We make panel-handling machines and sell them through dealers to furniture factories.
Many of these factories still feed their lines by hand, so we need a gantry panel loader and stacker with its own stretch of roller conveyor.

1. It takes panels one by one from a stack and lays them on the line. Run backwards, it stacks them.
2. Panels measure 300 x 300 mm to 2,100 x 800 mm, the most that the lines accept. They are 10 to 50 mm thick, weigh up to 40 kg, and are raw or faced board. It must handle at least six a minute.
3. Stacks up to 1,000 mm high and 1,500 kg roll in from either end on the customer's track, whose roller tops are at 340 mm (±5).
4. The panel line runs along the machine at 850 mm (±5). Panels must also be able to leave across the line, to the front, at about that height. Nothing may stand on the floor in front of the line.
5. Floor space is 3.4 m along the line by 3.3 m, under a 3.5 m ceiling. No pit.
6. At most 2 t without the control cabinet, because dealers unload with a 2 t truck.
7. Supply is 380 V three-phase, with no more than 8.35 kW of motors running at once. Air at 6 bar is available. The halls are dry and dusty.
8. At an emergency stop, a hanging panel stays held and nothing sinks.
9. Parts that wear should be catalogue items that dealers can buy locally.
10. We will build 100 a year, at a works cost of at most EUR 17,000 without the cabinet.
11. We are a steel fabrication and machining shop. There is no budget for moulds or press tools, and our largest mill takes a weldment of 2.4 x 1.05 m.

---

**What has to be moved**

There are two very different loads: a 1,500 kg stack that rises slowly, and a 40 kg panel that moves fast. At six a minute a cycle may last 10 s. The widest panel is picked at its middle, 400 mm from the stack's fence, and laid 1,300 mm further forward.

Narrow panels are the hardest to hold. At 700 kg/m³, 2,100 x 540 x 50 mm weighs 40 kg and may have to hang on a single row of cups.

**Keeping the front open**

A gantry with posts on both sides of the line is the stiffest layout, but its front posts would stand where panels must leave. I put four posts round the stack and let the top frame reach 730 mm forward over the line. Its beams are 80 x 160 hollow section with a 6 mm wall. With the carriage forward, the front beam sags about 0.7 mm (2,400 N x 2,920³ / (48 x 210,000 x 8.36 million)). The feet have holes for floor anchors.

A mast straight above the cups would run into the front beam. The head therefore hangs 185 mm in front of the mast, which stays inside the frame.

**Rails that fit the mill**

A full-width bridge would need rail seats on a 3,000 x 2,120 mm frame, which our mill cannot take. Shimming rails by hand costs hours on every machine. Instead, a short carriage runs on two size 25 rails, 680 mm apart, on a sub-frame of 2,120 x 920 mm. This is welded, milled in one setting and hung under the top frame by eight M12 screws.

**Lifting the stack without a pit**

The platform's side members come down to 165 mm above the floor. Scissor arms 2.4 m long, folded to 120 mm of height, lie at 2.9° and need a push of about 20 times the load. Chains from above avoid that.

Stack and platform weigh about 1,770 kg, so each of four 16B chains carries 4.3 kN of its 60 kN. The lift is 1,145 mm. A ram with that stroke, pulling directly, needs over 2,290 mm with its rod out, and there are 1,880 mm between tie and top frame. Two rams of 575 mm stroke therefore pull crossheads with idler sprockets, which doubles the travel. Each ram pulls 17.4 kN on 2,155 mm² of piston, or 81 bar before friction; the relief valve is set at 120 bar.

A 40 mm cross shaft, pinned to the sprockets, keeps both ends level. The platform's members are 50 x 155 x 5 section. With 1,500 kg spread over a 2.1 m stack they see about 55 MPa ((7,360 N x (2,720 / 4 - 2,100 / 8) + 1,320 N x 2,720 / 8) / 64,200 mm³).

Fifteen bought rollers carry the stack. Four are braked motor rollers, which stop it at a sensor.

**Holding raw board**

Ejectors pull a deep vacuum but little flow, and raw board leaks. A 2 kW side-channel blower gives plenty of flow, or up to 22 kPa. At 22 kPa an 80 mm cup with a 74 mm sealing edge holds 95 N; what leaks and the 20 mm hose leave of that has to be worked out.

There are 29 cups in two rows, 340 mm apart. Panels under 560 mm wide hang on the rear row alone. The 540 mm panel covers 14 cups, and lifting it at 3 m/s² asks 37 N of each on average (40 x 12.8 / 14). Traversing at 3.6 m/s² asks 49 N with a friction of 0.5 (40 x (9.81 + 3.6 / 0.5) / 14). Short panels hang less evenly: one of 425 x 550 x 50 mm covers three cups, with its middle 50 mm beside theirs, and the worst bears about 67 N. One of 1,150 x 550 x 50 mm ends short of the first cup beyond the mast. Its 283 N (22.1 x 12.8) hang on seven cups, 157 mm off their middle, and the last bears about 80 N (283 / 7 + 283 x 157 x 411 / 464,000). That is a margin of 1.2 where raw board asks for 2, so the rear row needs more cups, closer together, from its left end to past the mast; their places, and those of the head's arms, have to be worked out, for traversing too. Self-closing tees shut off uncovered cups, and sprung stems give 25 mm of stroke.

**Two fast axes without servos**

Worm gearmotors on inverters cost less than servos, and the cost limit decides for them. Both drive module 2 pinions of 40 teeth on racks.

- **Traverse:** about 290 kg moves, by estimate. At 3.6 m/s² that needs 1,040 N. The 1.5 kW motor through 7.5:1 gives 830 N continuously and 1,660 N at peak, at 1.45 m/s. Stopping takes 292 mm plus the switch's delay, so a proximity switch checks the braking 330 mm before each buffer. Each end has two buffers of 700 J against about 305 J.
- **Mast:** mast, head and panel weigh about 110 kg and need 1,410 N at 3 m/s². The drive gives 2,200 N at 0.58 m/s. A worm of 10:1 can be driven backwards, so a 16 N m brake holds 4,000 N at the rack.

The mast is a 150 x 80 x 6 tube on two size 20 rails. It creeps at 100 mm/s over the last 110 mm at each end.

**Two ways off the conveyor**

Twenty-four rollers at a pitch of 113 mm run at 24 m/min, so a 2.1 m panel clears its own length in just under 6 s from rest, with a ramp of 1 s. For the way across, seven belts lie between the rollers on arms that tilt about their drive shaft. Air cylinders raise them level, 5 mm above the rollers. Three belts stand close together at the left, so that a 300 mm panel squared against the end stop rests on all three. Fence and stop hang 3 mm above the rollers, low enough to catch a 10 mm panel.

**Making a hundred**

The volume does not pay for moulds. Frame, carriage and platform are sawn section and laser-cut plate in S235, welded and painted; the platform's weldments are bolted together, and the seats of rails and blocks are milled after welding. Covers and most brackets are laser-cut and folded. Conveyor beams and cup bars are slotted aluminium profile, which needs little drilling and lets cups and fence brackets be moved. Cup holders are milled from stock bar. Gearmotors, rails, racks, pinions, rollers, chains, cylinders, blower and cups are bought.

**Cables, hose and oil**

The gantry's cables plug in at the rear left post; the conveyor has its own terminal box. Those for carriage and mast run with the vacuum hose through a duct on the top frame, then through one cable chain for the traverse and another for the mast. The blower stands on the frame, so the carriage does not carry its 24 kg. Oil hoses run low, along the rear tie.

**Assembly and service**

The frame is welded first. The fitted sub-frame goes under it, then platform, lift, carriage, mast and head. The conveyor stands on its own sliding feet and is anchored once it is set to the head. Platform rollers lift out of open slots one at a time. Screws set the mesh of both pinions.

**Check against the brief**

- **Loading and stacking:** provided; stacking order to be tested.
- **Panels:** sizes met, as the smallest covers three cups and the widest lies on rollers 860 mm long; the grip is missed for thick panels on the rear row until it has more cups, and is then to be tested, on raw board and on a single row. A 300 mm wide panel is gripped 15 mm off its middle, and one just under 560 mm about 25 mm off, so that it lands clear of the conveyor's fence.
- **Six a minute:** to be tested for loading; missed for stacking the longest panels. Traverse 2 x 1.3 s, mast 2 x 2.2 s and picking 1.4 s make 8.4 s, about seven a minute. To be stacked, a 2.1 m panel runs 2.4 m to the end stop and 0.36 m back, which with ramps and picking takes 10.3 s (2.76 / 0.4 + 2 + 1.4) before its last creep. The roller drive must become faster.
- **Stacks:** height and load met (55 of 235 MPa, 81 of 120 bar); roller tops at 338 mm, and 1,000 mm passes under the sensors. Stacks shorter than 740 mm need a longer base board: the motor rollers are up to 740 mm apart, so a short stack can lose its drive between them, and below 370 mm it can also tip between rollers. Each machine therefore comes with a board 800 mm long and wide and 30 mm thick, its top grooved so that the cups can't lift it. The stack stands at the middle of the board's length, flush with its rear edge, and the stack sensor looks over the board, 47 mm above the rollers. It can't see an empty board, so before short panels are stacked, the operator jogs the board in until its mark for their length stands at the sensor. About 1,170 mm passes under the sensors, so the stack on it may still be 1,000 mm high.
- **Line:** met at 849 mm, adjustable; the belts carry at 854 mm. The front floor stays free.
- **Space:** height met at 3.17 m with the mast raised. The floor is to be checked with the guards: the machine takes 3.07 x 2.96 m, which leaves them 0.33 m along the line and 0.34 m across it. No pit.
- **Mass:** estimated at 1,750 kg without the guards; to be weighed with them.
- **Dust:** to be tested. A filter guards the blower, but racks and chains run open.
- **Power:** met. The six main motors add up to 8.30 kW, and the motor rollers' 0.16 kW is needed only while the platform is down, when the control keeps the pump idle.
- **Emergency stop:** to be tested; missed for the guarding, for the brakes' jolt, and for belt arms caught on their way down. Brakes close, the lowering valve shuts, the vacuum valves stay open without current and the blower runs on. The traverse's brake can stop 290 kg at up to 6.5 m/s² (10 N m x 7.5 / 0.04 m / 290 kg), and the mast's can stop 110 kg on the way down at up to 27 m/s² (4,000 N / 110 kg - 9.81 m/s²), which the cups aren't shown to bear: the drives must ramp down before the brakes close. There is no vacuum reservoir, so in a power failure porous board is not held for long; one has to be sized and added. Guards, light curtains that let stacks in at both ends, and a scanner over the free floor in front must keep people from under the head and the platform; their place and cost have to be worked out. The belt arms' air valve has two coils and stays put without current, so raised arms stay up as long as the air is on; a valve with a spring would set a panel down 5 mm onto the rollers. Arms that are already moving at the stop finish their stroke, so those on their way down still set their panel down, by 5 mm at most. Stop valves that shut without current must go into both air lines, and how long the trapped air holds has to be tested.
- **Wearing parts:** missed for the belt pulleys, slide strips, fences, lead-ins and end stop, which we make; the buyer must say whether dealers may stock them from us. Cups, bearings, rails, racks and chains are catalogue items; so are the belts, which are joined in place, and the pinions. These are gears 20 mm wide, bored to 25 and 28 mm, because dealers could not buy pinions of our own make locally.
- **Cost:** not costed; the sum has to be set against the EUR 17,000 before release. Inverter drives, one power pack for both rams, plain sections and the small milled sub-frame serve it.
- **Shop limits:** met. The cup holders are milled from stock bar, at more machining time, because an extruded section would need a die at its supplier. There are no moulds or press tools, and the sub-frame fits the mill.

The model that follows doesn't have the rear row's extra cups, the guards, the light curtains, the scanner, the vacuum reservoir, the arms' stop valves, the faster roller drive or the ramp before the brakes close yet. It can't be released without them. The loose base board isn't drawn or listed there either.

design.py (build123d, millimetres) builds the pieces and their assembly, and ends with product, the parts list, where each made piece names the folder of its shop programs. Part 1 of 6:

FILE: design.py
"""Cantilever gantry panel loader and stacker: frame, chain lift, traverse, mast, suction head and conveyor."""
import math
from functools import cache

from build123d import *


X, Y, Z = Vector(1, 0, 0), Vector(0, 1, 0), Vector(0, 0, 1)
AXES = {"X": X, "Y": Y, "Z": Z}
PLANES = {"X": Plane.YZ, "Y": Plane.ZX, "Z": Plane.XY}  # a section's coordinates: (y, z), (z, x), (x, y)
SIDES = (1, -1)  # right, left
CUT = Mode.SUBTRACT

# ---------------------------------------------------------------- standard sizes
PITCH = {3: 0.5, 4: 0.7, 5: 0.8, 6: 1, 8: 1.25, 10: 1.5, 12: 1.75, 16: 2, 20: 2.5, 21: 1.8, 24: 2, 42: 2.3}  # 21: G1/2; 42: G1 1/4
CLEARANCE = {3: 3.4, 4: 4.5, 5: 5.5, 6: 6.6, 8: 9, 10: 11, 12: 13.5, 16: 17.5}
CAP_HEAD = {3: (5.5, 2.5), 4: (7, 3), 5: (8.5, 4), 6: (10, 5), 8: (13, 6), 10: (16, 8), 12: (18, 10)}  # across, key
BUTTON_HEAD = {4: (7.6, 2.5), 5: (9.5, 3), 6: (10.5, 4), 8: (14, 5), 10: (17.5, 6)}
HEX_HEAD = {8: (13, 5.3), 10: (16, 6.4), 12: (18, 7.5), 16: (24, 10)}  # across flats, high
NUTS = {6: (10, 5.2), 10: (16, 8.4), 16: (24, 14.8), 24: (32, 8)}  # across flats, high; M24 is a cylinder's nose nut
RIVET_NUTS = {6: (9, 15, 8), 8: (11, 18, 10)}  # outside, length, thread
CIRCLIPS = {12: (11.5, 1), 25: (23.9, 1.2)}  # DIN 471: groove, thickness
SKIM = 0.5  # milled off the seats of rails and blocks after welding
BEARINGS = {"6001": (12, 17.1, 28, 8)}  # bore, race, outside, width
BEND_RADIUS = 1.5  # inside, in thicknesses
EDGE_BREAK = 0.3  # chamfer on the cut edges that a hand meets, before the coat; where a program cuts it, the solid leaves it out
SLOT_MOUTH, SLOT_LIP, SLOT_WIDTH, CORE_D = 8.2, 2.2, 16.4, 6.8  # slot 8 aluminium profiles

# ---------------------------------------------------------------- frame
LENGTH, DEPTH, TOP = 3000, 1230, 2200
FRONT, REAR = -730, 1390  # ends of the top frame
TUBE_W, TUBE_H = 80, 160
POST_WALL, BEAM_WALL, TIE_WALL = 5, 6, 4
TIE_H = 140
FOOT = (280, 270, 20)
UNDER = TOP - TUBE_H
BEAM_Z = TOP - TUBE_H / 2
POST_X, INNER_X = (LENGTH - TUBE_W) / 2, LENGTH / 2 - TUBE_W
POST_Y = (TUBE_H / 2, DEPTH - TUBE_H / 2)
MID_Y = DEPTH / 2
TIE_Z = FOOT[2] + TIE_H / 2
SIDE_BAR_Z, SIDE_BAR_T, SIDE_BAR_L = 1578, 3, 1110
SIDE_BAR_PATH = [(-42, 0), (42, 0), (42, 25)]
DUCT_T, DUCT_L = 1.5, {"Side": 880, "Corner": 480, "Front": 700}
DUCT_PATH = [(-36, 39.5), (-36, 0), (36, 0), (36, 39.5)]
DUCT_LID_PATH, DUCT_LID_SCREW_Z = [(37.7, 22), (37.7, 43.5), (-37.7, 43.5), (-37.7, 22)], 29
INLET_Z = 520
SHELF = (380, 340, 15)
BLOWER = Vector(-1266, 1300, 2421)  # middle of the impeller ring

# ---------------------------------------------------------------- chain lift
LIFT_RANGE = (-805, 340)
CHAIN_PITCH, CHAIN_ROLLER, SPROCKET_TEETH = 25.4, 15.88, 13  # ISO 606 16B
SPROCKET_R = CHAIN_PITCH / 2 / math.sin(math.pi / SPROCKET_TEETH)
CHAIN_X, CHAIN_Y = (1360, 1280), (165, 1065)  # front chain, rear chain
IDLER_Y, SHAFT_Y = CHAIN_Y[0] + SPROCKET_R, CHAIN_Y[1] + SPROCKET_R
RAM_X, RAM_Y, ANCHOR_Y = sum(CHAIN_X) / 2, SHAFT_Y + 2 * SPROCKET_R, SHAFT_Y + 3 * SPROCKET_R
SHAFT_D, SHAFT_L, SHAFT_PIN = 40, 2830, (8, 60)
HANGER_X, HANGER_T, HANGER_H = 1235, 15, 156
ANCHOR_LUG_L = INNER_X - HANGER_X - HANGER_T
ANCHOR_LUG_X = INNER_X - ANCHOR_LUG_L / 2
DOUBLER, IDLER_PAD, STUD_FLANGE = (130, 10), (110, 12), 10
CROSSHEAD, CROSSHEAD_Z, CROSSHEAD_FOOT = (40, 70, 125), 1330, 1245
GUARD_T, GUARD_PATH = 3, [(-72, 66), (-72, 0), (72, 0), (72, 66)]
SEAT = (160, 160, 20)
RAM_Z = FOOT[2] + TIE_H + SEAT[2]
RAM_BORE, RAM_ROD = 63, 35
RAM_TOP = CROSSHEAD_FOOT - GUARD_T - LIFT_RANGE[1] / 2
LUG, LUG_Z, TOP_LUG_Z = (36, 50, 40), 1065, 2065
ANCHOR_Z, TOP_ANCHOR_Z, HANGING_LINKS = 1125, 1880, 24
PIN_D, IDLER_W = 25, 40
PACK = Vector(-15, 1385, 0)
TANK, TANK_TOP, PUMP_X, VALVES_X = (560, 230), 335, -165, 185
OIL_PORT_Y, OIL_PORT_Z = (-20, -62), (55, 100)  # right and left cylinder; piston side and rod side

# ---------------------------------------------------------------- platform
PLATFORM_L, PLATFORM_W, PLATFORM_TOP = 2836, 850, 1125
MEMBER, MEMBER_WALL, BEARER_WALL = (50, 155), 5, 4
BEARER, BEARER_X, BEARER_Z, BEARER_END_T = (40, 80), (-1397, -475, 475, 1397), 1015, 12
BEARER_BOLT = 20
INSIDE_W = PLATFORM_W - 2 * MEMBER[0]
DECK_ROLLER_X, MOTOR_ROLLERS = [185 * k for k in range(-7, 8)], (3, 6, 10, 13)
DECK_ROLLER_D, DECK_ROLLER_WALL, DECK_ROLLER_Z, DECK_ROLLER_L, DECK_ROLLER_END = 76, 3, 1105, 730, 16
DECK_AXLE_D, DECK_AXLE_FLATS, DECK_AXLE_L = 20, 14, INSIDE_W - 2
ROLLER_STRIP, ROLLER_STRIP_TOP = (2700, 6, 48), PLATFORM_TOP - 2 * MEMBER_WALL
LANDING = (40, MEMBER[0], 135)
SHOE_Z, SHOE_PLAY, SHOE_FOOT, SHOE_STUD, SHOE_AT = 1055, 1.5, (30, 8), 50, (30, -40)  # each shoe can be set 4 either way
CARRIER_T, CARRIER_LEG = 20, (14, 40)  # from the post's faces
FENCE_T, PLATFORM_FENCE_L, PLATFORM_FENCE_H, STACK_Y = 2, 2600, 55, 995  # stacks lie against this face
LEAD_IN, LEAD_IN_ANGLE = ((PLATFORM_L - PLATFORM_FENCE_L) / 2, MID_Y + PLATFORM_W / 2 - STACK_Y), 30
PLATFORM_FENCE_PATH = [(FENCE_T, -35), (FENCE_T, PLATFORM_FENCE_H), (-LEAD_IN[1], PLATFORM_FENCE_H), (-LEAD_IN[1], 8)]
LEAD_IN_WASHER = (18, 1.6)  # DIN 9021: it spreads the screw's load on the plastic
STACK_X = -965  # where the left edge of a panel up to 2100 long is stopped, on the platform and on the conveyor
BEAM_SENSOR_Y = (490, 900)

# ---------------------------------------------------------------- traverse
TRAVERSE_RANGE, OVERTRAVEL = (-1165, 260), 30  # from buffer to buffer; the work ends so far before each
SUB, SUB_WALL, SUB_W, SUB_END_T = 80, 5, 800, 15
SUB_L = REAR - FRONT - 2 * SUB_END_T
HANGER_BAR, FRAME_PAD, SUB_SCREW_X, SUB_SCREW_Y = (920, 60, 12), (320, 50, 12), (170, 430), 38
SUB_TOP = UNDER - FRAME_PAD[2] - HANGER_BAR[2]
SUB_Z, SUB_X = SUB_TOP - SUB / 2, (SUB_W - SUB) / 2
PAD_T, PAD_L, PAD_W, PAD_X = 15, 1870, {"Rail": 35, "Rack": 70}, 325
RAIL_X, RAIL_Y, RAIL_Z, RAIL_L = 340, 310, SUB_TOP + PAD_T, 1860
RAIL_PITCH = 60
# Profile rails: rail width, height, screw, counterbore; block width, length, top, underside, holes across, along
GUIDES = {25: (23, 22, 6, 9, 48, 84, 40, 5.5, 35, 35), 20: (20, 17.5, 5, 8.5, 44, 77, 30, 4.6, 32, 36)}
BLOCK_Y = (640, 885)
MODULE, PINION_TEETH, PINION_W, PINION_HUB, BACKLASH = 2, 40, 20, (60, 15), 0.15
OUTPUT_D = 25  # NMRV 050 and 063
PINION_BORE = {"Traverse": OUTPUT_D, "Mast": 28}  # NMRV 063 and 075
OUTPUT_KEY = (8, 7, 32)  # DIN 6885
PINION_R = MODULE * PINION_TEETH / 2
RACK, RACK_LINE, RACK_HOLE, RACK_PITCH = 24, 22, 10, 125
RACK_SPAN = {"Traverse": (-1230, 330), "Mast": (-380, 530)}
DECK_Z, DECK_T, DECK_Y = RAIL_Z + GUIDES[25][6] - SKIM, 20, (595, 930)
BLOCK_SEAT_W, RAIL_SEAT_W = 56, 24
DECK_TOP, DECK_LEFT = DECK_Z + DECK_T, -376
APRON, APRON_X, APRON_Z, APRON_TOE = (175, 15, 269), (192.5, -177.5), 1950, 25
PEDESTAL_TOP, PEDESTAL_T = APRON_Z + APRON[2] + 15, 15
DECK_LOW_Y = 785  # behind this, the deck carries nothing low: it passes under the cross shaft
BUFFER, BUFFER_X, MAST_BUFFER_L = (80, 80), 240, 30
STOP, STOP_L = 50, 115
STOP_Y, STOP_Z = (DECK_Y[0] - APRON[1] + TRAVERSE_RANGE[0] - BUFFER[1], DECK_Y[0] + TRAVERSE_RANGE[1] + BUFFER[1]), SUB_TOP - STOP / 2
# Toward each buffer the deck covers two proximity switches: the drive homes on the first and must be braking there, and the second cuts it off
BRAKING_WAY, SWITCH_LUG, SENSING_GAP = 330, (34, 30, 12), 2
HOME_Y, END_Y = ((DECK_Y[0] + TRAVERSE_RANGE[0] + way, DECK_Y[1] + TRAVERSE_RANGE[1] - way) for way in (BRAKING_WAY, OVERTRAVEL / 2))
HOME_X, HOME_Z, HOME_TAIL, HOME_LEAD_Z = 300, SUB_Z + 28, 30, SUB_Z - 18
# Worm gearboxes by centre distance: foot, top, half width, half length, motor face, flange
GEARBOX = {75: (86, 119, 56, 86, 112, 200), 63: (72, 102, 51.5, 72, 95, 160), 50: (60, 84, 42.5, 60, 80, 120)}
GEARBOX_FEET = {75: (90, 120), 50: (70, 80)}  # NMRV 075 and 050: along the output, along the worm
# Each rack's mesh is set by a screw that shifts the gearbox in oversize holes and then takes the teeth's thrust
MESH_HOLE, MESH_WASHER, MESH_LUG, MESH_GAP, MESH_SCREW_Z = 14, (25, 4), (40, 15, 25), 20, 11
RISER_X, RISER_Y, RISER_T, RISER_SCREWS = (-70, 70), (-108, 72), 20, ((-18, -88), (50, -88), (0, 58))  # from the traverse's pinion
# Motors: body diameter, body length, cowl length
MOTOR = {"Mast": (180, 250, 190), "Traverse": (164, 225, 180), "Conveyor": (136, 170, 75)}
TRAVERSE_OUT = Vector(430, 713, DECK_TOP + RISER_T + GEARBOX[63][2])
TRAY_T, TRAY_Z, TRAY_Y, TRAY_PATH = 3, 2030, (-620, 1000), [(0, -135), (0, 0), (-68, 0)]

# ---------------------------------------------------------------- mast
MAST_RANGE = (-500, 305)  # from buffer to buffer
MAST, MAST_WALL, MAST_Z = (150, 80), 6, (1830, 2850)
NECK, NECK_WALL, JOINT_T, CAP_T = (120, 60), 4, 10, 15
MAST_BACK = MID_Y + MAST[1] / 2 - SKIM
MAST_RAIL_X, MAST_BLOCK_Z = 45, (2175, 2280)
WALL_Y, WALL_T, WALL_W = MAST_BACK + GUIDES[20][6] - SKIM, 20, 144
WALL_TOP = MAST_Z[1] + MAST_RANGE[0] - MAST_BUFFER_L
MAST_OUT = Vector(195, 675, PEDESTAL_TOP + GEARBOX[75][0])
MAST_STOP_Z = DECK_Z - MAST_BUFFER_L - MAST_RANGE[1]
# The mast runs at full speed only while a proximity switch in the wall sees the flag on its back
CREEP_WAY, MAST_FLAG, SLOW_SWITCH_Z = 110, (20, 10), 2275
MAST_FLAG_Z = (SLOW_SWITCH_Z - MAST_RANGE[1] + CREEP_WAY, SLOW_SWITCH_Z - MAST_RANGE[0] - CREEP_WAY)
LINK_PITCH, LINK_H, LINK_W, LINK_BAR, LINK_TURN, LINK_PIN = 78, 60, 100, 5, 45, 18
LINK_PLAY = 8  # degrees that a pivot gives beyond its stops
LINK_HOLE = (29, 49)  # along the outer and the inner crossbar
LANES = {"Traverse": ((-33, 12), (-19, 12), (-8, 7), (3, 10), (11, 4), (24, 20)), "Mast": ((-22, 10), (20, 20))}  # each cable's place across a chain, and its diameter
LOOP_SPAN = LINK_PITCH * (1 + 2 * math.sin(math.radians(LINK_TURN)))
MAST_LOOP, TRAVERSE_LOOP = (6, 6), (11, 3)  # straight links before and after the bend
MAST_LOOP_START = Vector(DECK_LEFT + LINK_H / 2, 650, 2148)
TRAVERSE_LOOP_START = Vector(-470, -67, TRAY_Z + LINK_H / 2)
LOOP_BRACKET_T, LOOP_BRACKET_Z = 6, TRAY_Z + LOOP_SPAN
LOOP_BRACKET_PATH = [(0, -144), (0, 0), (DECK_Z - LOOP_BRACKET_Z, 0)]
LOOP_SPACER_L = -MAST[0] / 2 - (DECK_LEFT + LINK_H + LOOP_SPAN)

# ---------------------------------------------------------------- suction head
HEAD_Y = MID_Y - 185  # the head hangs in front of the mast, so that the reach takes a panel from its middle to the conveyor
BAR_Z, BAR_X, BAR_Y = 1455, (-990, 1115), 215
ARM, ARM_X = (40, 2 * BAR_Y + 30, 12), (-647, -209, 375, 813)
ARM_Z = BAR_Z - 15 - ARM[2]
SPINE_Z, SPINE_X = ARM_Z + ARM[2] + 20, (-927, 860)
MAST_FOOT, MAST_FOOT_Z = (150, 260, 15), SPINE_Z + 20
CUP_X = [-886, -803] + [-720 + 146 * k for k in range(13)]
CUP_Y, CUP_Z, CUP_D = 170, 1314, 80
CUPS = [(x, s) for s in SIDES for x in CUP_X if s > 0 or abs(x) > MAST_FOOT[0] / 2]  # front row, then rear row, where the mast stands in the place of one
ZONES = (CUP_X[:5], CUP_X[5:])  # one valve each; a zone is on whenever the panel covers its first cup
RUNS = ((ZONES[0][2::-1], ZONES[0][3:]), (ZONES[1][::2], ZONES[1][1::2]))  # in each row, two runs of tees a zone
# Tees that follow each other closely are swivelled across the bar: a bow of tube joins them, and leaves each stem its stroke
SWIVEL = dict(zip(ZONES[0], (-75, 75, -75, -60, 60)))
BOW_RISE, FEED_RISE = 10, (20, 45)  # the tubes arch over the leads along the spine, and over a tee at the top of its stroke
SENSED = [(zone[0], -1) for zone in ZONES]  # the cups whose vacuum is watched
STEM_STROKE, STEM_ROD, STEM_SLEEVE, STEM_COLLAR = 25, 10, (-34, 26), 14
HOLDER_X, HOLDER_DEPTH, HOLDER_H, HOLDER_SCREW_X, TONGUE = (-15, 29), 47, 36, 19, (8, 2)
HOLDER_FACE = BAR_Y - 15 - CUP_Y
HOLDER_HALF = [(-HOLDER_FACE - TONGUE[1], TONGUE[0] / 2), (-HOLDER_FACE, TONGUE[0] / 2), (-HOLDER_FACE, HOLDER_H / 2), (HOLDER_DEPTH - HOLDER_FACE, HOLDER_H / 2)]
HOLDER_SECTION = [(y, -z) for y, z in HOLDER_HALF] + HOLDER_HALF[::-1]
VALVE_X, FILTER_X, VACUUM_SWITCH_X = (-617, -357), -487, (-860, -120)
HEIGHT_SENSOR_AT, SWITCH_PLATE_T = (105, 40), 6  # behind and above the spine's middle
VALVE_L, VALVE_PORT_Z, BRANCH_L, BRANCH_PITCH, TEE_L = 150, 32, 32, 16, 44
BOX, BOX_Z, BOX_WALL, BOX_LID = (155, 130, 70), 1620, 3, 20
BOARD, BOARD_HOLES, BOARD_BOSS = (110, 80, 1.6), (100, 70), 12
TERMINAL_X, TERMINAL_Y = {"J1": -43, "J2": 4.2, "J3": 16, "J4": 28, "J5": -8, "J6": 10, "J7": 28, "J8": -28}, 33  # first pins; J5 to J8 stand in the top row
BOX_GLAND_Z, STEM_TEE, CUP_H = 22, 56, 32
BOX_X, BOX_INLET = -5, (-30, 50)
LEVER_Y, LEVER_L, LEVER_ROLLER, LEVER_SWING = -40, 50, 18, 45  # a limit switch's pivot, arm and roller; the arm rests so many degrees from square
LEVER_PAST = 20  # degrees that the arm may go beyond square
POST_SWITCH_Y = 126  # the platform's limit switches, from the frame's front and rear face
SWITCH_PRESSED = {"Mast": 32, "Platform": 18}  # what a dog has taken of the roller's 52 of way at the end of the range; a switch trips at 12
SWITCH_GAP = {axis: LEVER_L * math.sin(math.radians(LEVER_SWING)) + LEVER_ROLLER / 2 - LEVER_Y - pressed for axis, pressed in SWITCH_PRESSED.items()}

# ---------------------------------------------------------------- conveyor
ROLLER_PITCH, ROLLER_Z, ROLLER_D, ROLLER_BORE, ROLLER_AXLE = 113, 822, 54, 34, 12
ROLLER_X = [-1195 + ROLLER_PITCH * k for k in range(24)]
GAP_X = [x - ROLLER_PITCH / 2 for x in ROLLER_X]
ROLLER_Y, SHORT_BY, ROLLER_PLAY = (-1130, -270), 188, 6
CUP_FLANGE, GROOVED_HEAD, CUP_SPIGOT, GROOVES, GROOVE_D, ROUND_BELT = 4, 36, 14, (26, 13), 40, 6
FED = 12  # the gearmotor stands under this gap, and drives the rollers on both sides of it
CONVEYOR_Y, CONVEYOR_X, CONVEYOR_TOP = (-1155, -245), (-1335, 1445), 630
SLOT_Z = [CONVEYOR_TOP - 20 - 40 * k for k in range(4)]
STAND_L, BRACKET_T = 129, 3
AXLE_THREAD, NOSE_THREAD = 15, 10  # depths of M6
BRACKET_PATH = [(-15, 0), (19, 0), (19, 78)]
STUB_L, CORNER_T = 210, 4.5
LEG, LEG_WALL, LEG_X, LEG_Z = (150, 60), 4, (-935, 1005), (15, 548)
LEG_Y = [y + 20 + LEG[1] / 2 for y in CONVEYOR_Y]
LEG_FOOT, LEG_TIE, LEG_TIE_Z = (*LEG, 8), (60, 80), 380
LEG_TONGUE, LEG_BOLT_X, LEG_HOLE_Z = (124, 10, 110), 96, (58, 103)  # a foot slides 7 up and 40 down
BELT_X = [GAP_X[k] for k in (0, 1, 2, 4, 7, 11, 16)]
BELT_Y, BELT_Z, BELT_TILT, BELT_PROUD = -315, 700, 7, 5  # raised, the belts lie level and stand so far above the rollers
BELT_W, BELT_T, PULLEY_R, PULLEY_W, PULLEY_RIM, PULLEY_HUB = 16, 3, 27, 22, 2, (46, 16)
ARM_TOP = ROLLER_Z + ROLLER_D / 2 + BELT_PROUD - BELT_T - BELT_Z  # the underside of a belt's upper run, over the pivot
NOSE, HEEL = (-1098, ARM_TOP - PULLEY_R), (-60, ARM_TOP - PULLEY_R)  # an arm's pulleys from its pivot
BELT_ARM_X, BELT_ARM_T = 14, 8
BUSH_D, BUSH_L, BUSH_FLANGE, BUSH_FIT = 30, 32, (35, 2.5), 0.04  # ISO 2795 sintered bush, so much larger than its H7 seat
BUSH_END = BUSH_L - BUSH_FLANGE[1]
BELT_SHAFT_X, BELT_BEARING_X, BELT_DRIVE_X = (-1290, 1030), [GAP_X[k] + x for k, x in ((3, -24), (9, -24), (15, 30), (20, -24))], GAP_X[19]
JACK_X, JACK_Y, JACK_Z, JACK_PIN, JACK_PIN_Z = 31, -1045, 575, 8, BELT_Z
JACK_STROKE, JACK_NOSE, JACK_EYE = 90, (24, 16), 16
JACK_RAIL_T, JACK_RAIL_X, JACK_RAIL_PATH = 5, (-1300, 1090), [(0, 55), (0, 0), (125, 0)]
COVER_T, COVER_L, COVER_X, COVER_PATH = 1.5, 380, (300, 805), [(15, 0), (40, 0), (40, 150), (135, 150)]  # on the cylinder rail, over the air valve and tubes
PLATE_T = 6  # the conveyor's folded brackets
SHAFT_BRACKET_PATH, SHAFT_BRACKET_Z = [(0, -85), (0, 0), (-60, 0)], (550, 770)
MOTOR_SHELF_PATH, MOTOR_SHELF_W, MOTOR_SHELF_Z = [(-205, 0), (0, 0), (0, 130)], 150, 500
TAKE_UP = 10  # the shelves slide down in slots to tighten their belts
DRIVE_Y, DRIVE_Z, DRIVE_REACH = -390, MOTOR_SHELF_Z + PLATE_T + GEARBOX[50][0], 94
ROLLER_OUT, BELT_OUT = Vector(GAP_X[FED], DRIVE_Y, DRIVE_Z), Vector(BELT_DRIVE_X - DRIVE_REACH, DRIVE_Y, DRIVE_Z)
FENCE, FENCE_GAP = 20, 3  # fence and end stop hang so far above the rollers
FENCE_TOP = ROLLER_Z + ROLLER_D / 2 + FENCE_GAP + FENCE
FENCE_BRACKET_T, FENCE_BRACKET_W, FENCE_SET = 8, 60, 12  # slots let a bracket rise and sink by half of this
FENCE_BRACKET_PATH = [(80, 0), (0, 0), (0, -322)]
FENCE_HOLDER_Y, FENCE_HOLDER_T, FENCE_HOLDER_SLOT = (-9, 130), 5, (75, 120)  # from the middle of the bar; it ends behind the bar's face
FENCE_Y, END_STOP_X = -260, -1285
FENCE_X, END_STOP_Y = (END_STOP_X + FENCE / 2, GAP_X[12], 1450), (-1390, -215)  # the fence is in two lengths

# ---------------------------------------------------------------- turned pieces: (diameter, z) along the outside and the bore
SEAT_FIT, JOURNAL_FIT = 0.02, 0.01  # a pulley's bearing is so much tighter than its seat, and slides on its pin with so much play
SMALL_SEAT, NOSE_JOURNAL = BEARINGS["6001"][2] - SEAT_FIT, BEARINGS["6001"][0] - JOURNAL_FIT
PULLEY_D, HUB_END = 2 * (PULLEY_R + PULLEY_RIM), PULLEY_W / 2 + PULLEY_HUB[1]
STUD_SHOULDER = INNER_X - IDLER_PAD[1] - CHAIN_X[0] - IDLER_W / 2
PIN_HALF = CROSSHEAD[0] / 2 + IDLER_W
ROLLER_L = {"Roller": ROLLER_Y[1] - ROLLER_Y[0], "Short roller": ROLLER_Y[1] - ROLLER_Y[0] - SHORT_BY}


def roller_tube(length):
    ends = (CUP_FLANGE, length - GROOVED_HEAD)
    return [(ROLLER_D, z) for z in ends], [(ROLLER_BORE, z) for z in ends]


def roller_cup(head):
    return [(50, 0), (50, head), (ROLLER_BORE, head), (ROLLER_BORE, head + CUP_SPIGOT)], [(ROLLER_AXLE + 0.1, 0), (ROLLER_AXLE + 0.1, head + CUP_SPIGOT)]


def roller_axle(length):
    front, rear = CUP_FLANGE + CUP_SPIGOT + 0.05, length - GROOVED_HEAD - CUP_SPIGOT - 0.05
    return [(ROLLER_AXLE, -ROLLER_PLAY), (ROLLER_AXLE, front), (15, front), (15, rear), (ROLLER_AXLE, rear), (ROLLER_AXLE, length + ROLLER_PLAY)], []


def pinion_blank(bore):
    tip, length = 2 * (PINION_R + MODULE), PINION_W + PINION_HUB[1]
    return [(tip, 0), (tip, PINION_W), (PINION_HUB[0], PINION_W), (PINION_HUB[0], length)], [(bore, 0), (bore, length)]


TURNED = {
    "Roller tube": roller_tube(ROLLER_L["Roller"]),
    "Grooved roller tube": roller_tube(ROLLER_L["Roller"]),
    "Short roller tube": roller_tube(ROLLER_L["Short roller"]),
    "Roller axle": roller_axle(ROLLER_L["Roller"]),
    "Short roller axle": roller_axle(ROLLER_L["Short roller"]),
    "Roller bearing cup": roller_cup(CUP_FLANGE),
    "Roller grooved cup": roller_cup(GROOVED_HEAD),
    "Round belt pulley": ([(50, -21), (50, 24)], [(OUTPUT_D, -21), (OUTPUT_D, 24)]),
    "Belt pulley": ([(PULLEY_D, -PULLEY_W / 2), (PULLEY_D, PULLEY_W / 2), (PULLEY_HUB[0], PULLEY_W / 2), (PULLEY_HUB[0], HUB_END)], [(OUTPUT_D + 0.04, -PULLEY_W / 2), (OUTPUT_D + 0.04, HUB_END)]),
    "Nose pulley": ([(PULLEY_D, -PULLEY_W / 2), (PULLEY_D, PULLEY_W / 2)], [(SMALL_SEAT, -PULLEY_W / 2), (SMALL_SEAT, 4), (23, 4), (23, PULLEY_W / 2)]),
    "Nose pin": ([(NOSE_JOURNAL, -8), (NOSE_JOURNAL, 4), (16, 4), (16, BELT_ARM_X)], []),
    **{f"{axis} pinion": pinion_blank(bore) for axis, bore in PINION_BORE.items()},
    "Idler stud": ([(100, 0), (100, STUD_FLANGE), (36, STUD_FLANGE), (36, STUD_SHOULDER), (PIN_D, STUD_SHOULDER), (PIN_D, STUD_SHOULDER + IDLER_W + 6)], []),
    "Crosshead pin": ([(PIN_D - 0.02, -PIN_HALF - 6), (PIN_D - 0.02, PIN_HALF + 6)], []),
}
EDGE = 0.5  # chamfer at the ends of turned pieces
# Grooves: middle, width, bottom diameter, round or square
BELT_GROOVE = BELT_W + 1
GROOVED = {
    "Roller grooved cup": [(z, ROUND_BELT + 1, GROOVE_D, True) for z in GROOVES],
    "Grooved roller tube": [(ROLLER_L["Short roller"] - GROOVES[0], ROUND_BELT + 1, GROOVE_D, True)],
    "Round belt pulley": [(z - GROOVES[0], ROUND_BELT + 1, GROOVE_D, True) for z in GROOVES],
    "Belt pulley": [(0, BELT_GROOVE, 2 * PULLEY_R, False)],
    "Nose pulley": [(0, BELT_GROOVE, 2 * PULLEY_R, False)],
    "Idler stud": [(STUD_SHOULDER + IDLER_W + 0.75, 1.3, CIRCLIPS[PIN_D][0], False)],
    "Crosshead pin": [(s * (PIN_HALF + 0.75), 1.3, CIRCLIPS[PIN_D][0], False) for s in SIDES],
    "Nose pin": [(-4.7, 1.1, CIRCLIPS[12][0], False)],
}


# ================================================================ where each copy stands
AT, SCREWS = {}, {}


def on(point, way, along=None):
    """A place whose z points along way."""
    return Plane(origin=point, z_dir=way, x_dir=along).location


def spread(count, pitch):
    return [(k - (count - 1) / 2) * pitch for k in range(count)]


def square(a, b):
    return [(i * a / 2, j * b / 2) for i in SIDES for j in SIDES]


def middle(span):
    return sum(span) / 2


def extent(span):
    return span[1] - span[0]


def turn(side):
    return Rot(0, 0, 0 if side > 0 else 180)


def screws(name, standard, size, length, places):
    SCREWS[name], AT[name] = (standard, size, length), places


def screws_in(piece, points, way):
    """The same screws in every copy of a piece; points and way are in the piece's coordinates."""
    return [at * on(point, way) for at in AT[piece] for point in points]


def slot_nuts(screw, grip, along):
    """A slot nut under each of these screws, in a slot that runs along that way."""
    return [on((at * Pos(0, 0, -grip)).position, Plane(at).z_dir, along) for at in AT[screw]]


def under(screw, grip):
    """Where these screws come out of what they clamp."""
    return [at * Pos(0, 0, -grip) for at in AT[screw]]


def nuts_on(screw, grip):
    return [at * Rot(180, 0, 0) for at in under(screw, grip)]


def loop_links(start, heading, outward, straights):
    """The links of a cable chain: a straight run, a half turn and the run back."""
    places, pivot, angle = [], start, 0
    for k in range(sum(straights) + 3):
        angle += math.radians(LINK_TURN) * (straights[0] <= k <= straights[0] + 3)
        ahead = heading * math.cos(angle) - outward * math.sin(angle)
        places.append(on(pivot, outward * math.cos(angle) + heading * math.sin(angle), ahead))
        pivot += ahead * LINK_PITCH
    return places


def tee_port(cup, end):
    """The inlet (-1) or outlet (1) of a cup's tee; its x points along the run."""
    x, s = cup
    return Pos(x, HEAD_Y - s * CUP_Y, BAR_Z + STEM_TEE) * Rot(0, 0, s * SWIVEL.get(x, 0)) * Pos(end * TEE_L / 2, 0, 0)


def link_screws(link, outer):
    face = (LINK_H / 2 - LINK_BAR) * (1 if outer else -1)
    return [link * on((LINK_HOLE[not outer], y, face), -Z if outer else Z) for y in (-20, 20)]


# ---------------------------------------------------------------- frame
POST_Z, FRAME_Y = (FOOT[2] + UNDER) / 2, (FRONT + REAR) / 2
AT["Foot plate"] = [Pos(s * (POST_X - 85), y, FOOT[2] / 2) * Rot(flip, 90 - 90 * s, 0) for s in SIDES for y, flip in ((45, 0), (DEPTH - 45, 180))]
AT["Post"] = [Pos(POST_X, y, POST_Z) for y in POST_Y]
AT["Switch post"], AT["Inlet post"] = ([Pos(-POST_X, y, POST_Z)] for y in POST_Y)
AT["End tie"] = [Pos(s * POST_X, MID_Y, TIE_Z) for s in SIDES]
AT["Front tie"], AT["Rear tie"] = [Pos(0, TUBE_W / 2, TIE_Z)], [Pos(0, DEPTH - TUBE_W / 2, TIE_Z)]
AT["Front top beam"], AT["Rear top beam"] = [Pos(0, FRONT + TUBE_W / 2, BEAM_Z)], [Pos(0, REAR - TUBE_W / 2, BEAM_Z) * turn(-1)]
AT["Right top beam"], AT["Left top beam"] = ([Pos(s * POST_X, FRAME_Y, BEAM_Z) * Rot(0, 0, 90 * s)] for s in SIDES)
AT["Right rail beam"], AT["Left rail beam"] = ([Pos(s * SUB_X, FRAME_Y, SUB_Z) * Rot(0, 0, 90 * s)] for s in SIDES)
AT["Rail beam end plate"] = [Pos(0, FRAME_Y + y, SUB_Z) for y in spread(2, SUB_L + SUB_END_T)]
AT["Rack pad"], AT["Rail pad"] = ([Pos(s * (PAD_X + PAD_W[n] / 2), RAIL_Y, SUB_TOP)] for s, n in zip(SIDES, ("Rack", "Rail")))
AT["Hanger bar"] = [Pos(0, FRAME_Y, SUB_TOP) * turn(s) * Pos(0, FRONT - FRAME_Y, 0) for s in SIDES]
AT["Frame pad"] = [at * Pos(s * middle(SUB_SCREW_X), SUB_SCREW_Y, HANGER_BAR[2]) for at in AT["Hanger bar"] for s in SIDES]
screws("Sub-frame screw", "ISO4762", 12, 30, screws_in("Hanger bar", [(s * x, SUB_SCREW_Y, 0) for s in SIDES for x in SUB_SCREW_X], -Z))
AT["Stop block"] = [Pos(s * (SUB_X - SUB / 2), y, STOP_Z) * Rot(0, 90 - 90 * s, 0) for y in (STOP_Y[0] - STOP, STOP_Y[1]) for s in SIDES]
AT["Switch lug"] = [Pos(SUB_X - SUB / 2, y, HOME_Z) for y in HOME_Y + END_Y]
AT["Landing block"] = [Pos(s * (INNER_X - LANDING[0] / 2), y, PLATFORM_TOP - MEMBER[1] + LIFT_RANGE[0]) for y in (MID_Y - (PLATFORM_W - MEMBER[0]) / 2, MID_Y + (PLATFORM_W - MEMBER[0]) / 2) for s in SIDES]
AT["Bearing doubler"] = [on((s * (INNER_X + BEAM_WALL), SHAFT_Y, BEAM_Z), X * s, Z) for s in SIDES]
AT["Idler pad"] = [on((s * INNER_X, IDLER_Y, BEAM_Z), X * -s, Z) for s in SIDES]
AT["Shaft hanger"] = [Pos(s * (HANGER_X + HANGER_T / 2), SHAFT_Y, BEAM_Z) for s in SIDES]
AT["Anchor lug"] = [Pos(s * ANCHOR_LUG_X, ANCHOR_Y, TOP_LUG_Z) * Rot(0, 90 - 90 * s, 0) for s in SIDES]
AT["Cylinder seat"] = [Pos(s * RAM_X, RAM_Y, RAM_Z) for s in SIDES]
screws("Levelling bolt", "ISO4017", 16, 70, [on((s * (POST_X - 5), y, 70), Z) for s in SIDES for y in (-45, DEPTH + 45)])
AT["Levelling nut"] = [at * Pos(0, 0, FOOT[2] - 70) for at in AT["Levelling bolt"]]
AT["Right side bar"], AT["Left side bar"] = ([Pos(s * LENGTH / 2, MID_Y, SIDE_BAR_Z) * turn(s)] for s in SIDES)
screws("Side bar screw", "ISO4762", 8, 20, [on((s * (LENGTH / 2 + SIDE_BAR_T), y, SIDE_BAR_Z + z), X * s) for s in SIDES for y in POST_Y for z in (-26, 14)])
AT["Beam sensor"] = [on((s * LENGTH / 2, y, SIDE_BAR_Z - 45), X * -s, Y * -s) for s in SIDES for y in BEAM_SENSOR_Y]
screws("Beam sensor screw", "ISO4762", 3, 25, screws_in("Beam sensor", [(0, y, 20) for y in (14, 34)], Z))
AT["Height flag"] = [Pos(-LENGTH / 2, 1030, SIDE_BAR_Z)]
screws("Height flag screw", "ISO7380", 6, 12, screws_in("Height flag", [(3, 0, z) for z in (-24, 0)], X))
AT["Height flag nut"] = nuts_on("Height flag screw", 3 + SIDE_BAR_T)
AT["Blower shelf"] = [Pos(-LENGTH / 2 + 20 + SHELF[0] / 2, REAR - SHELF[1] / 2, TOP)]
screws("Shelf screw", "ISO4762", 8, 35, [on((x, y, TOP + SHELF[2]), Z) for x, y in ((-POST_X, 1080), (-POST_X, 1260), (-1400, REAR - 40), (-1125, REAR - 40))])
AT["Blower"] = [Pos(BLOWER)]
BLOWER_FOOT = TOP + SHELF[2] - BLOWER.Z
screws("Blower screw", "ISO4762", 8, 20, screws_in("Blower", [(x, y - 160, BLOWER_FOOT + 6) for x, y in square(250, 90)], Z))
SILENCER = (68, -250, BLOWER_FOOT + 48)
AT["Relief valve"] = [Pos(BLOWER) * on(SILENCER, -Y, X)]
AT["Side duct"] = AT["Side duct lid"] = [Pos(-POST_X, 495, TOP) * Rot(0, 0, 90)]
AT["Corner duct"] = AT["Corner duct lid"] = [Pos(-POST_X, -405, TOP) * Rot(0, 0, 90)]
AT["Front duct"] = AT["Front duct lid"] = [Pos(-1045, FRONT + TUBE_W / 2, TOP)]
screws("Duct screw", "ISO7380", 6, 10, [at for n in DUCT_L for at in screws_in(f"{n} duct", [(x, 0, DUCT_T) for x in spread(2, DUCT_L[n] - 200)], Z)])
screws("Duct lid screw", "ISO4762", 3, 5, [at for n in DUCT_L for s in SIDES for at in screws_in(f"{n} duct", [(x + 20 * s, s * DUCT_LID_PATH[0][0], DUCT_LID_SCREW_Z) for x in spread(2, DUCT_L[n] - 300)], Y * s)])
CLIP_Y = FRONT + 50
BAR_CLIP_Y, BAR_CLIP_Z = (230, 340, 700), SIDE_BAR_Z - 30
AT["Cable clip"] = [*(on((x, CLIP_Y, TOP), Z, X) for x in (-450, 500, 1380)), on((POST_X, 60, TOP), Z, Y), *(on((LENGTH / 2, 135, z), X, Z) for z in (2075, 1680)),
                    *(on((SUB_X - SUB / 2, y, HOME_LEAD_Z), -X, Y) for y in (-500, 0, 570)), on((-INNER_X, 960, 2090), X, Z),
                    *(on((s * (LENGTH / 2 + SIDE_BAR_T), y, BAR_CLIP_Z), X * s, Y) for s, y in zip((1, 1, -1), BAR_CLIP_Y)), on((LENGTH / 2, BAR_CLIP_Y[2], BAR_CLIP_Z), -X, Y)]
AT["Cable saddle"] = [on((-POST_X, DEPTH, z), Y, X) for z in (850, 1300, 1750)]
POST_HOLES, MAST_HOLE = ((-15, 1535), (0, 195)), (-35, 2735)  # x, z of the ways for the switches' leads
AT["Cable bush"] = [*(on((x - POST_X, y, z), way) for (x, z), y, way in zip(POST_HOLES, (0, TUBE_H), (-Y, Y))), on((MAST_HOLE[0], MID_Y - MAST[1] / 2, MAST_HOLE[1]), -Y)]
AT["Inlet socket"] = [on((-POST_X, DEPTH, INLET_Z), Y, Z)]
screws("Inlet screw", "ISO4762", 6, 20, screws_in("Inlet socket", [(x, 0, 5) for x in spread(2, 270)], Z))

# ---------------------------------------------------------------- chain lift
AT["Cross shaft"] = [Pos(0, SHAFT_Y, BEAM_Z)]
AT["Shaft bearing housing"] = AT["Shaft bearing insert"] = [on((s * x, SHAFT_Y, BEAM_Z), X * -s, Z) for x in (HANGER_X, INNER_X) for s in SIDES]  # on both sides of each pair of sprockets
screws("Shaft bearing bolt", "ISO4017", 12, 30, screws_in("Shaft bearing housing", [(x, y, 15) for x, y in square(102, 102)], Z))
screws("Shaft bearing set screw", "ISO4026", 8, 8, screws_in("Shaft bearing insert", [(SHAFT_D / 2 + 8, 0, 44)], X))
AT["Sprocket"] = [on((s * x, SHAFT_Y, BEAM_Z), X * -s, Z) for s in SIDES for x in CHAIN_X]
AT["Sprocket pin"] = [at * on((-SHAFT_PIN[1] / 2, 0, 16), X) for at in AT["Sprocket"]]
AT["Idler stud"] = [at * Pos(0, 0, IDLER_PAD[1]) for at in AT["Idler pad"]]
screws("Idler stud screw", "ISO4762", 10, 20, screws_in("Idler stud", [(x, y, STUD_FLANGE) for x, y in square(52, 52)], Z))
AT["Lift cylinder"] = AT["Lift cylinder rod"] = [Pos(s * RAM_X, RAM_Y, RAM_Z) * turn(s) for s in SIDES]
screws("Cylinder bolt", "ISO4762", 12, 35, screws_in("Lift cylinder", [(x, y, 18) for x, y in square(100, 100)], Z))
AT["Crosshead"] = [Pos(s * RAM_X, RAM_Y, CROSSHEAD_Z) for s in SIDES]
AT["Crosshead guard"] = [Pos(s * RAM_X, RAM_Y, CROSSHEAD_FOOT - GUARD_T) for s in SIDES]
AT["Crosshead pin"] = [at * on((0, 0, 0), X, Z) for at in AT["Crosshead"]]
AT["Idler sprocket"] = AT["Idler bearing"] = [*(on((s * CHAIN_X[0], IDLER_Y, BEAM_Z), X * -s, Z) for s in SIDES), *(on((s * x, RAM_Y, CROSSHEAD_Z), X * s * way, Z) for s in SIDES for x, way in zip(CHAIN_X, SIDES))]
AT["Circlip"] = [at * Pos(0, 0, IDLER_W / 2 + 0.15) for at in AT["Idler sprocket"]]
HANGERS = [(s * x, y) for s in SIDES for x, y in zip(CHAIN_X, CHAIN_Y)]
AT["Platform anchor"] = [Pos(x, y, ANCHOR_Z) for x, y in HANGERS]
AT["Front lift chain"], AT["Rear lift chain"] = AT["Platform anchor"][::2], AT["Platform anchor"][1::2]
AT["Top anchor"] = [Pos(x, ANCHOR_Y, TOP_ANCHOR_Z) * Rot(180, 0, 0) for x, y in HANGERS]
AT["Platform anchor nut"] = [on((x, y, LUG_Z + s * LUG[2] / 2), Z * s) for s in SIDES for x, y in HANGERS]
AT["Top anchor nut"] = [on((x, ANCHOR_Y, TOP_LUG_Z - s * 10), Z * -s) for s in SIDES for x, y in HANGERS]
AT["Power pack tank"] = AT["Power pack motor"] = AT["Power pack valves"] = [Pos(PACK)]
screws("Pump motor screw", "ISO4762", 10, 25, screws_in("Power pack motor", [(PUMP_X + x, y, TANK_TOP + 16) for x, y in square(150, 150)], Z))
screws("Valve block screw", "ISO4762", 8, 25, screws_in("Power pack valves", [(VALVES_X + x, y - 40, TANK_TOP + 15) for x, y in square(60, 112)], Z))
screws("Power pack bolt", "ISO4762", 6, 20, [on((PACK.X + x, DEPTH + 6, TIE_Z), Y) for x in spread(2, 620)])

# ---------------------------------------------------------------- platform
MEMBER_Z, HALF_W = PLATFORM_TOP - MEMBER[1] / 2, PLATFORM_W / 2
AT["Platform front member"], AT["Platform rear member"] = ([Pos(0, MID_Y - s * (HALF_W - MEMBER[0] / 2), MEMBER_Z) * turn(s)] for s in SIDES)
AT["Bearer"] = [Pos(x, MID_Y, BEARER_Z) for x in BEARER_X]
AT["Bearer end"] = [Pos(x, MID_Y - s * INSIDE_W / 2, BEARER_Z) * turn(s) for s in SIDES for x in BEARER_X]
AT["Chain lug"] = [Pos(x, y, LUG_Z) for x, y in HANGERS]
AT["Shoe carrier"] = [Pos(s * INNER_X, y, SHOE_Z) * Rot(flip, 90 - 90 * s, 0) for y, flip in ((TUBE_H, 0), (DEPTH - TUBE_H, 180)) for s in SIDES]
AT["Guide shoe"] = [at * shoe for at in AT["Shoe carrier"] for shoe in (on((-SHOE_PLAY, SHOE_AT[1], 0), X, Z), on((SHOE_AT[0], SHOE_PLAY, 0), -Y, Z))]
AT["Shoe nut"] = [at * Pos(0, 0, SHOE_PLAY - CARRIER_LEG[1]) * Rot(180, 0, 0) for at in AT["Guide shoe"]]
screws("Bearer bolt, thread lock", "ISO4762", 10, 16, [on((x, MID_Y - s * (INSIDE_W / 2 + MEMBER_WALL), BEARER_Z + z), Y * -s) for s in SIDES for x in BEARER_X for z in spread(2, 2 * BEARER_BOLT)])
AT["Roller strip"] = [Pos(0, MID_Y - s * INSIDE_W / 2, DECK_ROLLER_Z) * turn(s) for s in SIDES]
for kind, driven in (("Platform", False), ("Motor", True)):
    AT[f"{kind} roller tube"] = AT[f"{kind} roller axle"] = [on((x, MID_Y, DECK_ROLLER_Z), Y, X) for k, x in enumerate(DECK_ROLLER_X, 1) if (k in MOTOR_ROLLERS) == driven]
AT["Platform fence"] = [Pos(0, MID_Y + HALF_W, PLATFORM_TOP)]
screws("Platform fence screw, thread lock", "ISO7380", 6, 16, screws_in("Platform fence", [(x, FENCE_T, -22) for x in spread(4, 780)], Y))
AT["Fence lead-in"] = [Pos(s * PLATFORM_FENCE_L / 2, STACK_Y, PLATFORM_TOP + PLATFORM_FENCE_H / 2) * Rot(0, 90 - 90 * s, 0) for s in SIDES]
screws("Lead-in screw", "ISO4762", 6, 70, [on((s * (PLATFORM_FENCE_L / 2 + x), STACK_Y + 26, PLATFORM_TOP + PLATFORM_FENCE_H + LEAD_IN_WASHER[1]), Z) for s in SIDES for x in (15, 55)])
AT["Lead-in washer"] = under("Lead-in screw", LEAD_IN_WASHER[1])
AT["Stack sensor"] = [Pos(STACK_X, STACK_Y + LEAD_IN[1] / 2, PLATFORM_TOP + PLATFORM_FENCE_H)]
screws("Stack sensor screw", "ISO4762", 3, 25, screws_in("Stack sensor", [(x, 0, 20) for x in spread(2, 20)], Z))

# ---------------------------------------------------------------- traverse
AT["Traverse rail"] = [on((s * RAIL_X, RAIL_Y, RAIL_Z), Z, Y) for s in SIDES]
screws("Traverse rail screw", "ISO4762", 6, 25, screws_in("Traverse rail", [(x, 0, GUIDES[25][1] - GUIDES[25][3]) for x in spread(31, RAIL_PITCH)], Z))
AT["Traverse block"] = [on((s * RAIL_X, y, RAIL_Z), Z, Y) for y in BLOCK_Y for s in SIDES]
screws("Traverse block screw", "ISO4762", 6, 20, screws_in("Traverse block", [(x, y, GUIDES[25][6] + 13) for x, y in square(*GUIDES[25][:7:-1])], Z))
AT["Traverse rack"] = [on((TRAVERSE_OUT.X - PINION_R, TRAVERSE_OUT.Y, RAIL_Z), Z, Y)]
AT["Mast rack"] = [on((MAST[0] / 2, MAST_OUT.Y - PINION_R, MAST_OUT.Z), X, Z)]
for axis, count in (("Traverse", 13), ("Mast", 8)):
    screws(f"{axis} rack screw", "ISO4762", 6, 30, screws_in(f"{axis} rack", [(middle(RACK_SPAN[axis]) + x, RACK_LINE - RACK_HOLE, RACK - 7) for x in spread(count, RACK_PITCH)], Z))
AT["Traverse buffer"] = [on((s * BUFFER_X, y, STOP_Z), way) for y, way in zip(STOP_Y, (Y, -Y)) for s in SIDES]
AT["Home switch"], AT["End switch"] = ([Pos(HOME_X, y, HOME_Z) for y in places] for places in (HOME_Y, END_Y))
AT["Chain tray"] = [Pos(-SUB_W / 2, middle(TRAY_Y), TRAY_Z)]
screws("Tray screw", "ISO4762", 6, 20, screws_in("Chain tray", [(-TRAY_T, y, -50) for y in spread(4, 500)], -X))
AT["Side bar rivet nut"], AT["Shelf rivet nut"] = under("Side bar screw", SIDE_BAR_T), under("Shelf screw", SHELF[2])
AT["Frame rivet nut"] = under("Tray screw", TRAY_T) + under("Inlet screw", 5) + under("Power pack bolt", 6)
AT["Fence rivet nut"] = under("Platform fence screw, thread lock", FENCE_T) + under("Lead-in screw", PLATFORM_FENCE_H + LEAD_IN_WASHER[1])
AT["Carriage deck"] = [Pos(0, DECK_Y[0], DECK_Z)]
AT["Right apron"], AT["Left apron"] = ([Pos(x, DECK_Y[0], APRON_Z)] for x in APRON_X)
AT["Pedestal cheek"] = [Pos(MAST_OUT.X + x, DECK_Y[0], DECK_TOP) for x in spread(2, 132)]
AT["Pedestal top"] = [Pos(MAST_OUT.X, MAST_OUT.Y, PEDESTAL_TOP)]
AT["Carriage wall"], AT["Carriage gusset"] = [Pos(0, WALL_Y, DECK_TOP)], [Pos(0, WALL_Y + WALL_T, DECK_TOP)]
AT["Loop bracket"] = [Pos(DECK_LEFT, 635, LOOP_BRACKET_Z)]
DOG_Z = (2120, 2140)
AT["Switch dog"] = [Pos(APRON_X[0] - APRON[0] / 2, DECK_Y[0] - APRON[1], DOG_Z[0])]
screws("Dog screw", "ISO4762", 6, 40, screws_in("Switch dog", [(x, -27, extent(DOG_Z) / 2) for x in (11, 29)], -Y))
for part in ("gearbox", "motor", "rotor", "worm wheel"):  # a gearbox's output lies along its x, its worm along y
    AT[f"Traverse {part}"] = [on(TRAVERSE_OUT, -Y, -Z)]
    AT[f"Mast {part}"] = [Pos(MAST_OUT)]
    AT[f"Conveyor {part}"] = [Pos(ROLLER_OUT) * Rot(0, 0, -90), Pos(BELT_OUT) * turn(-1)]
screws("Traverse gearbox screw, thread lock", "ISO4762", 8, 120, screws_in("Traverse gearbox", [(-GEARBOX[63][2], y, z) for y in (-54, 54) for z in (-54, 30)], -X))
screws("Mast gearbox screw, thread lock", "ISO4762", 10, 35, screws_in("Mast gearbox", [(x, y, -GEARBOX[75][0] - PEDESTAL_T - MESH_WASHER[1]) for x, y in square(*GEARBOX_FEET[75])], -Z))
AT["Gearbox riser"] = [Pos(TRAVERSE_OUT.X, TRAVERSE_OUT.Y, DECK_TOP)]
screws("Riser screw", "ISO4762", 10, 40, screws_in("Gearbox riser", [(x, y, -DECK_T - MESH_WASHER[1]) for x, y in RISER_SCREWS], -Z))
AT["Mesh washer"] = under("Riser screw", MESH_WASHER[1]) + under("Mast gearbox screw, thread lock", MESH_WASHER[1])
AT["Draw lug"] = [AT["Gearbox riser"][0] * Pos(RISER_X[0] - MESH_GAP, 0, 0) * Rot(0, 0, 90)]
AT["Jack lug"] = [Pos(MAST_OUT.X, MAST_OUT.Y + GEARBOX[75][3] + MESH_GAP, PEDESTAL_TOP)]

screws("Mesh screw", "ISO4017", 10, 50, screws_in("Draw lug", [(0, MESH_LUG[1], MESH_SCREW_Z)], Y) + screws_in("Jack lug", [(0, 50 - MESH_GAP, MESH_SCREW_Z)], Y))
AT["Mesh nut"] = screws_in("Draw lug", [(0, 0, MESH_SCREW_Z)], -Y) + screws_in("Jack lug", [(0, MESH_LUG[1], MESH_SCREW_Z)], Y)
AT["Encoder"] = [Pos(TRAVERSE_OUT + Z * GEARBOX[63][2]), on(MAST_OUT + X * GEARBOX[75][2], X, -Y)]
AT["Worm cover"] = [on(MAST_OUT + (0, -GEARBOX[75][3], 75), -Y)]
AT["Worm end plate"] = [on(MAST_OUT + (0, -GEARBOX[75][3] - 4, 75), -Y, X)]
screws("Encoder screw", "ISO4762", 5, 12, screws_in("Encoder", [(x, 0, 4) for x in spread(2, 84)], Z))
PINION_FACE = {"Traverse": TRAVERSE_OUT.Z - RAIL_Z - 2, "Mast": MAST_OUT.X - MAST[0] / 2 - 2}  # from the gearbox's middle
AT["Traverse pinion"], AT["Mast pinion"] = [on(TRAVERSE_OUT - Z * PINION_FACE["Traverse"], Z, -Y)], [on(MAST_OUT - X * PINION_FACE["Mast"], X, Z)]
AT["Pinion key"] = [AT[f"{axis} pinion"][0] * Pos(bore / 2 - 4, 0, 18) for axis, bore in PINION_BORE.items()]
screws("Pinion set screw", "ISO4026", 6, 12, [at for axis, bore in PINION_BORE.items() for at in screws_in(f"{axis} pinion", [(bore / 2 + 3 + 12, 0, PINION_W + 8)], X)])

# ---------------------------------------------------------------- mast and cable chains
NECK_Z = (MAST_FOOT_Z + MAST_FOOT[2], MAST_Z[0] - JOINT_T)
AT["Mast tube"], AT["Mast neck"] = [Pos(0, MID_Y, middle(MAST_Z))], [Pos(0, MID_Y, middle(NECK_Z))]
AT["Mast cap"], AT["Mast joint plate"], AT["Mast foot"] = [Pos(0, MID_Y, MAST_Z[1])], [Pos(0, MID_Y, NECK_Z[1])], [Pos(0, HEAD_Y, MAST_FOOT_Z)]
AT["Mast stop"] = [Pos(0, MID_Y + NECK[1] / 2, MAST_STOP_Z)]
AT["Mast flag"], AT["Slow switch"] = [Pos(0, MID_Y + MAST[1] / 2, middle(MAST_FLAG_Z))], [on((0, WALL_Y, SLOW_SWITCH_Z), -Y, X)]
AT["Mast rail"] = [on((s * MAST_RAIL_X, MAST_BACK, middle(MAST_Z)), Y, Z) for s in SIDES]
screws("Mast rail screw", "ISO4762", 5, 16, screws_in("Mast rail", [(x, 0, GUIDES[20][1] - GUIDES[20][3]) for x in spread(17, RAIL_PITCH)], Z))
AT["Mast block"] = [on((s * MAST_RAIL_X, MAST_BACK, z), Y, Z) for z in MAST_BLOCK_Z for s in SIDES]
screws("Mast block screw", "ISO4762", 5, 25, screws_in("Mast block", [(x, y, GUIDES[20][6] - SKIM + WALL_T) for x, y in square(*GUIDES[20][:7:-1])], Z))
AT["Mast buffer"] = [on((0, WALL_Y + WALL_T / 2, WALL_TOP), Z), on((0, WALL_Y + 38, DECK_Z), -Z)]
AT["Limit switch"] = [on((20, MID_Y - MAST[1] / 2, DOG_Z[1] - MAST_RANGE[0] + SWITCH_GAP["Mast"]), -Y, X), on((20, MID_Y - NECK[1] / 2, DOG_Z[0] - MAST_RANGE[1] - SWITCH_GAP["Mast"]), -Y, -X),
                      on((-INNER_X, POST_SWITCH_Y, SHOE_Z + CARRIER_T / 2 + LIFT_RANGE[1] + SWITCH_GAP["Platform"]), X, Y),
                      on((-INNER_X, DEPTH - POST_SWITCH_Y, SHOE_Z - CARRIER_T / 2 + LIFT_RANGE[0] - SWITCH_GAP["Platform"]), X, -Y)]
LEVER_HAND = (1, -1, 1, 1)
AT["Switch lever"] = [at * Pos(0, LEVER_Y, 0) * turn(s) * Rot(0, 0, -s * LEVER_SWING) for at, s in zip(AT["Limit switch"], LEVER_HAND)]
AT["Height sensor"] = [on((SPINE_X[0] - SWITCH_PLATE_T, HEAD_Y + HEIGHT_SENSOR_AT[0], SPINE_Z + HEIGHT_SENSOR_AT[1]), -X, -Y)]
screws("Switch screw", "ISO4762", 4, 30, [at for piece in ("Limit switch", "Height sensor") for at in screws_in(piece, [(s * 8, s * 20, 25) for s in SIDES], Z)])
MAST_LINKS = loop_links(MAST_LOOP_START, Z, -X, MAST_LOOP)
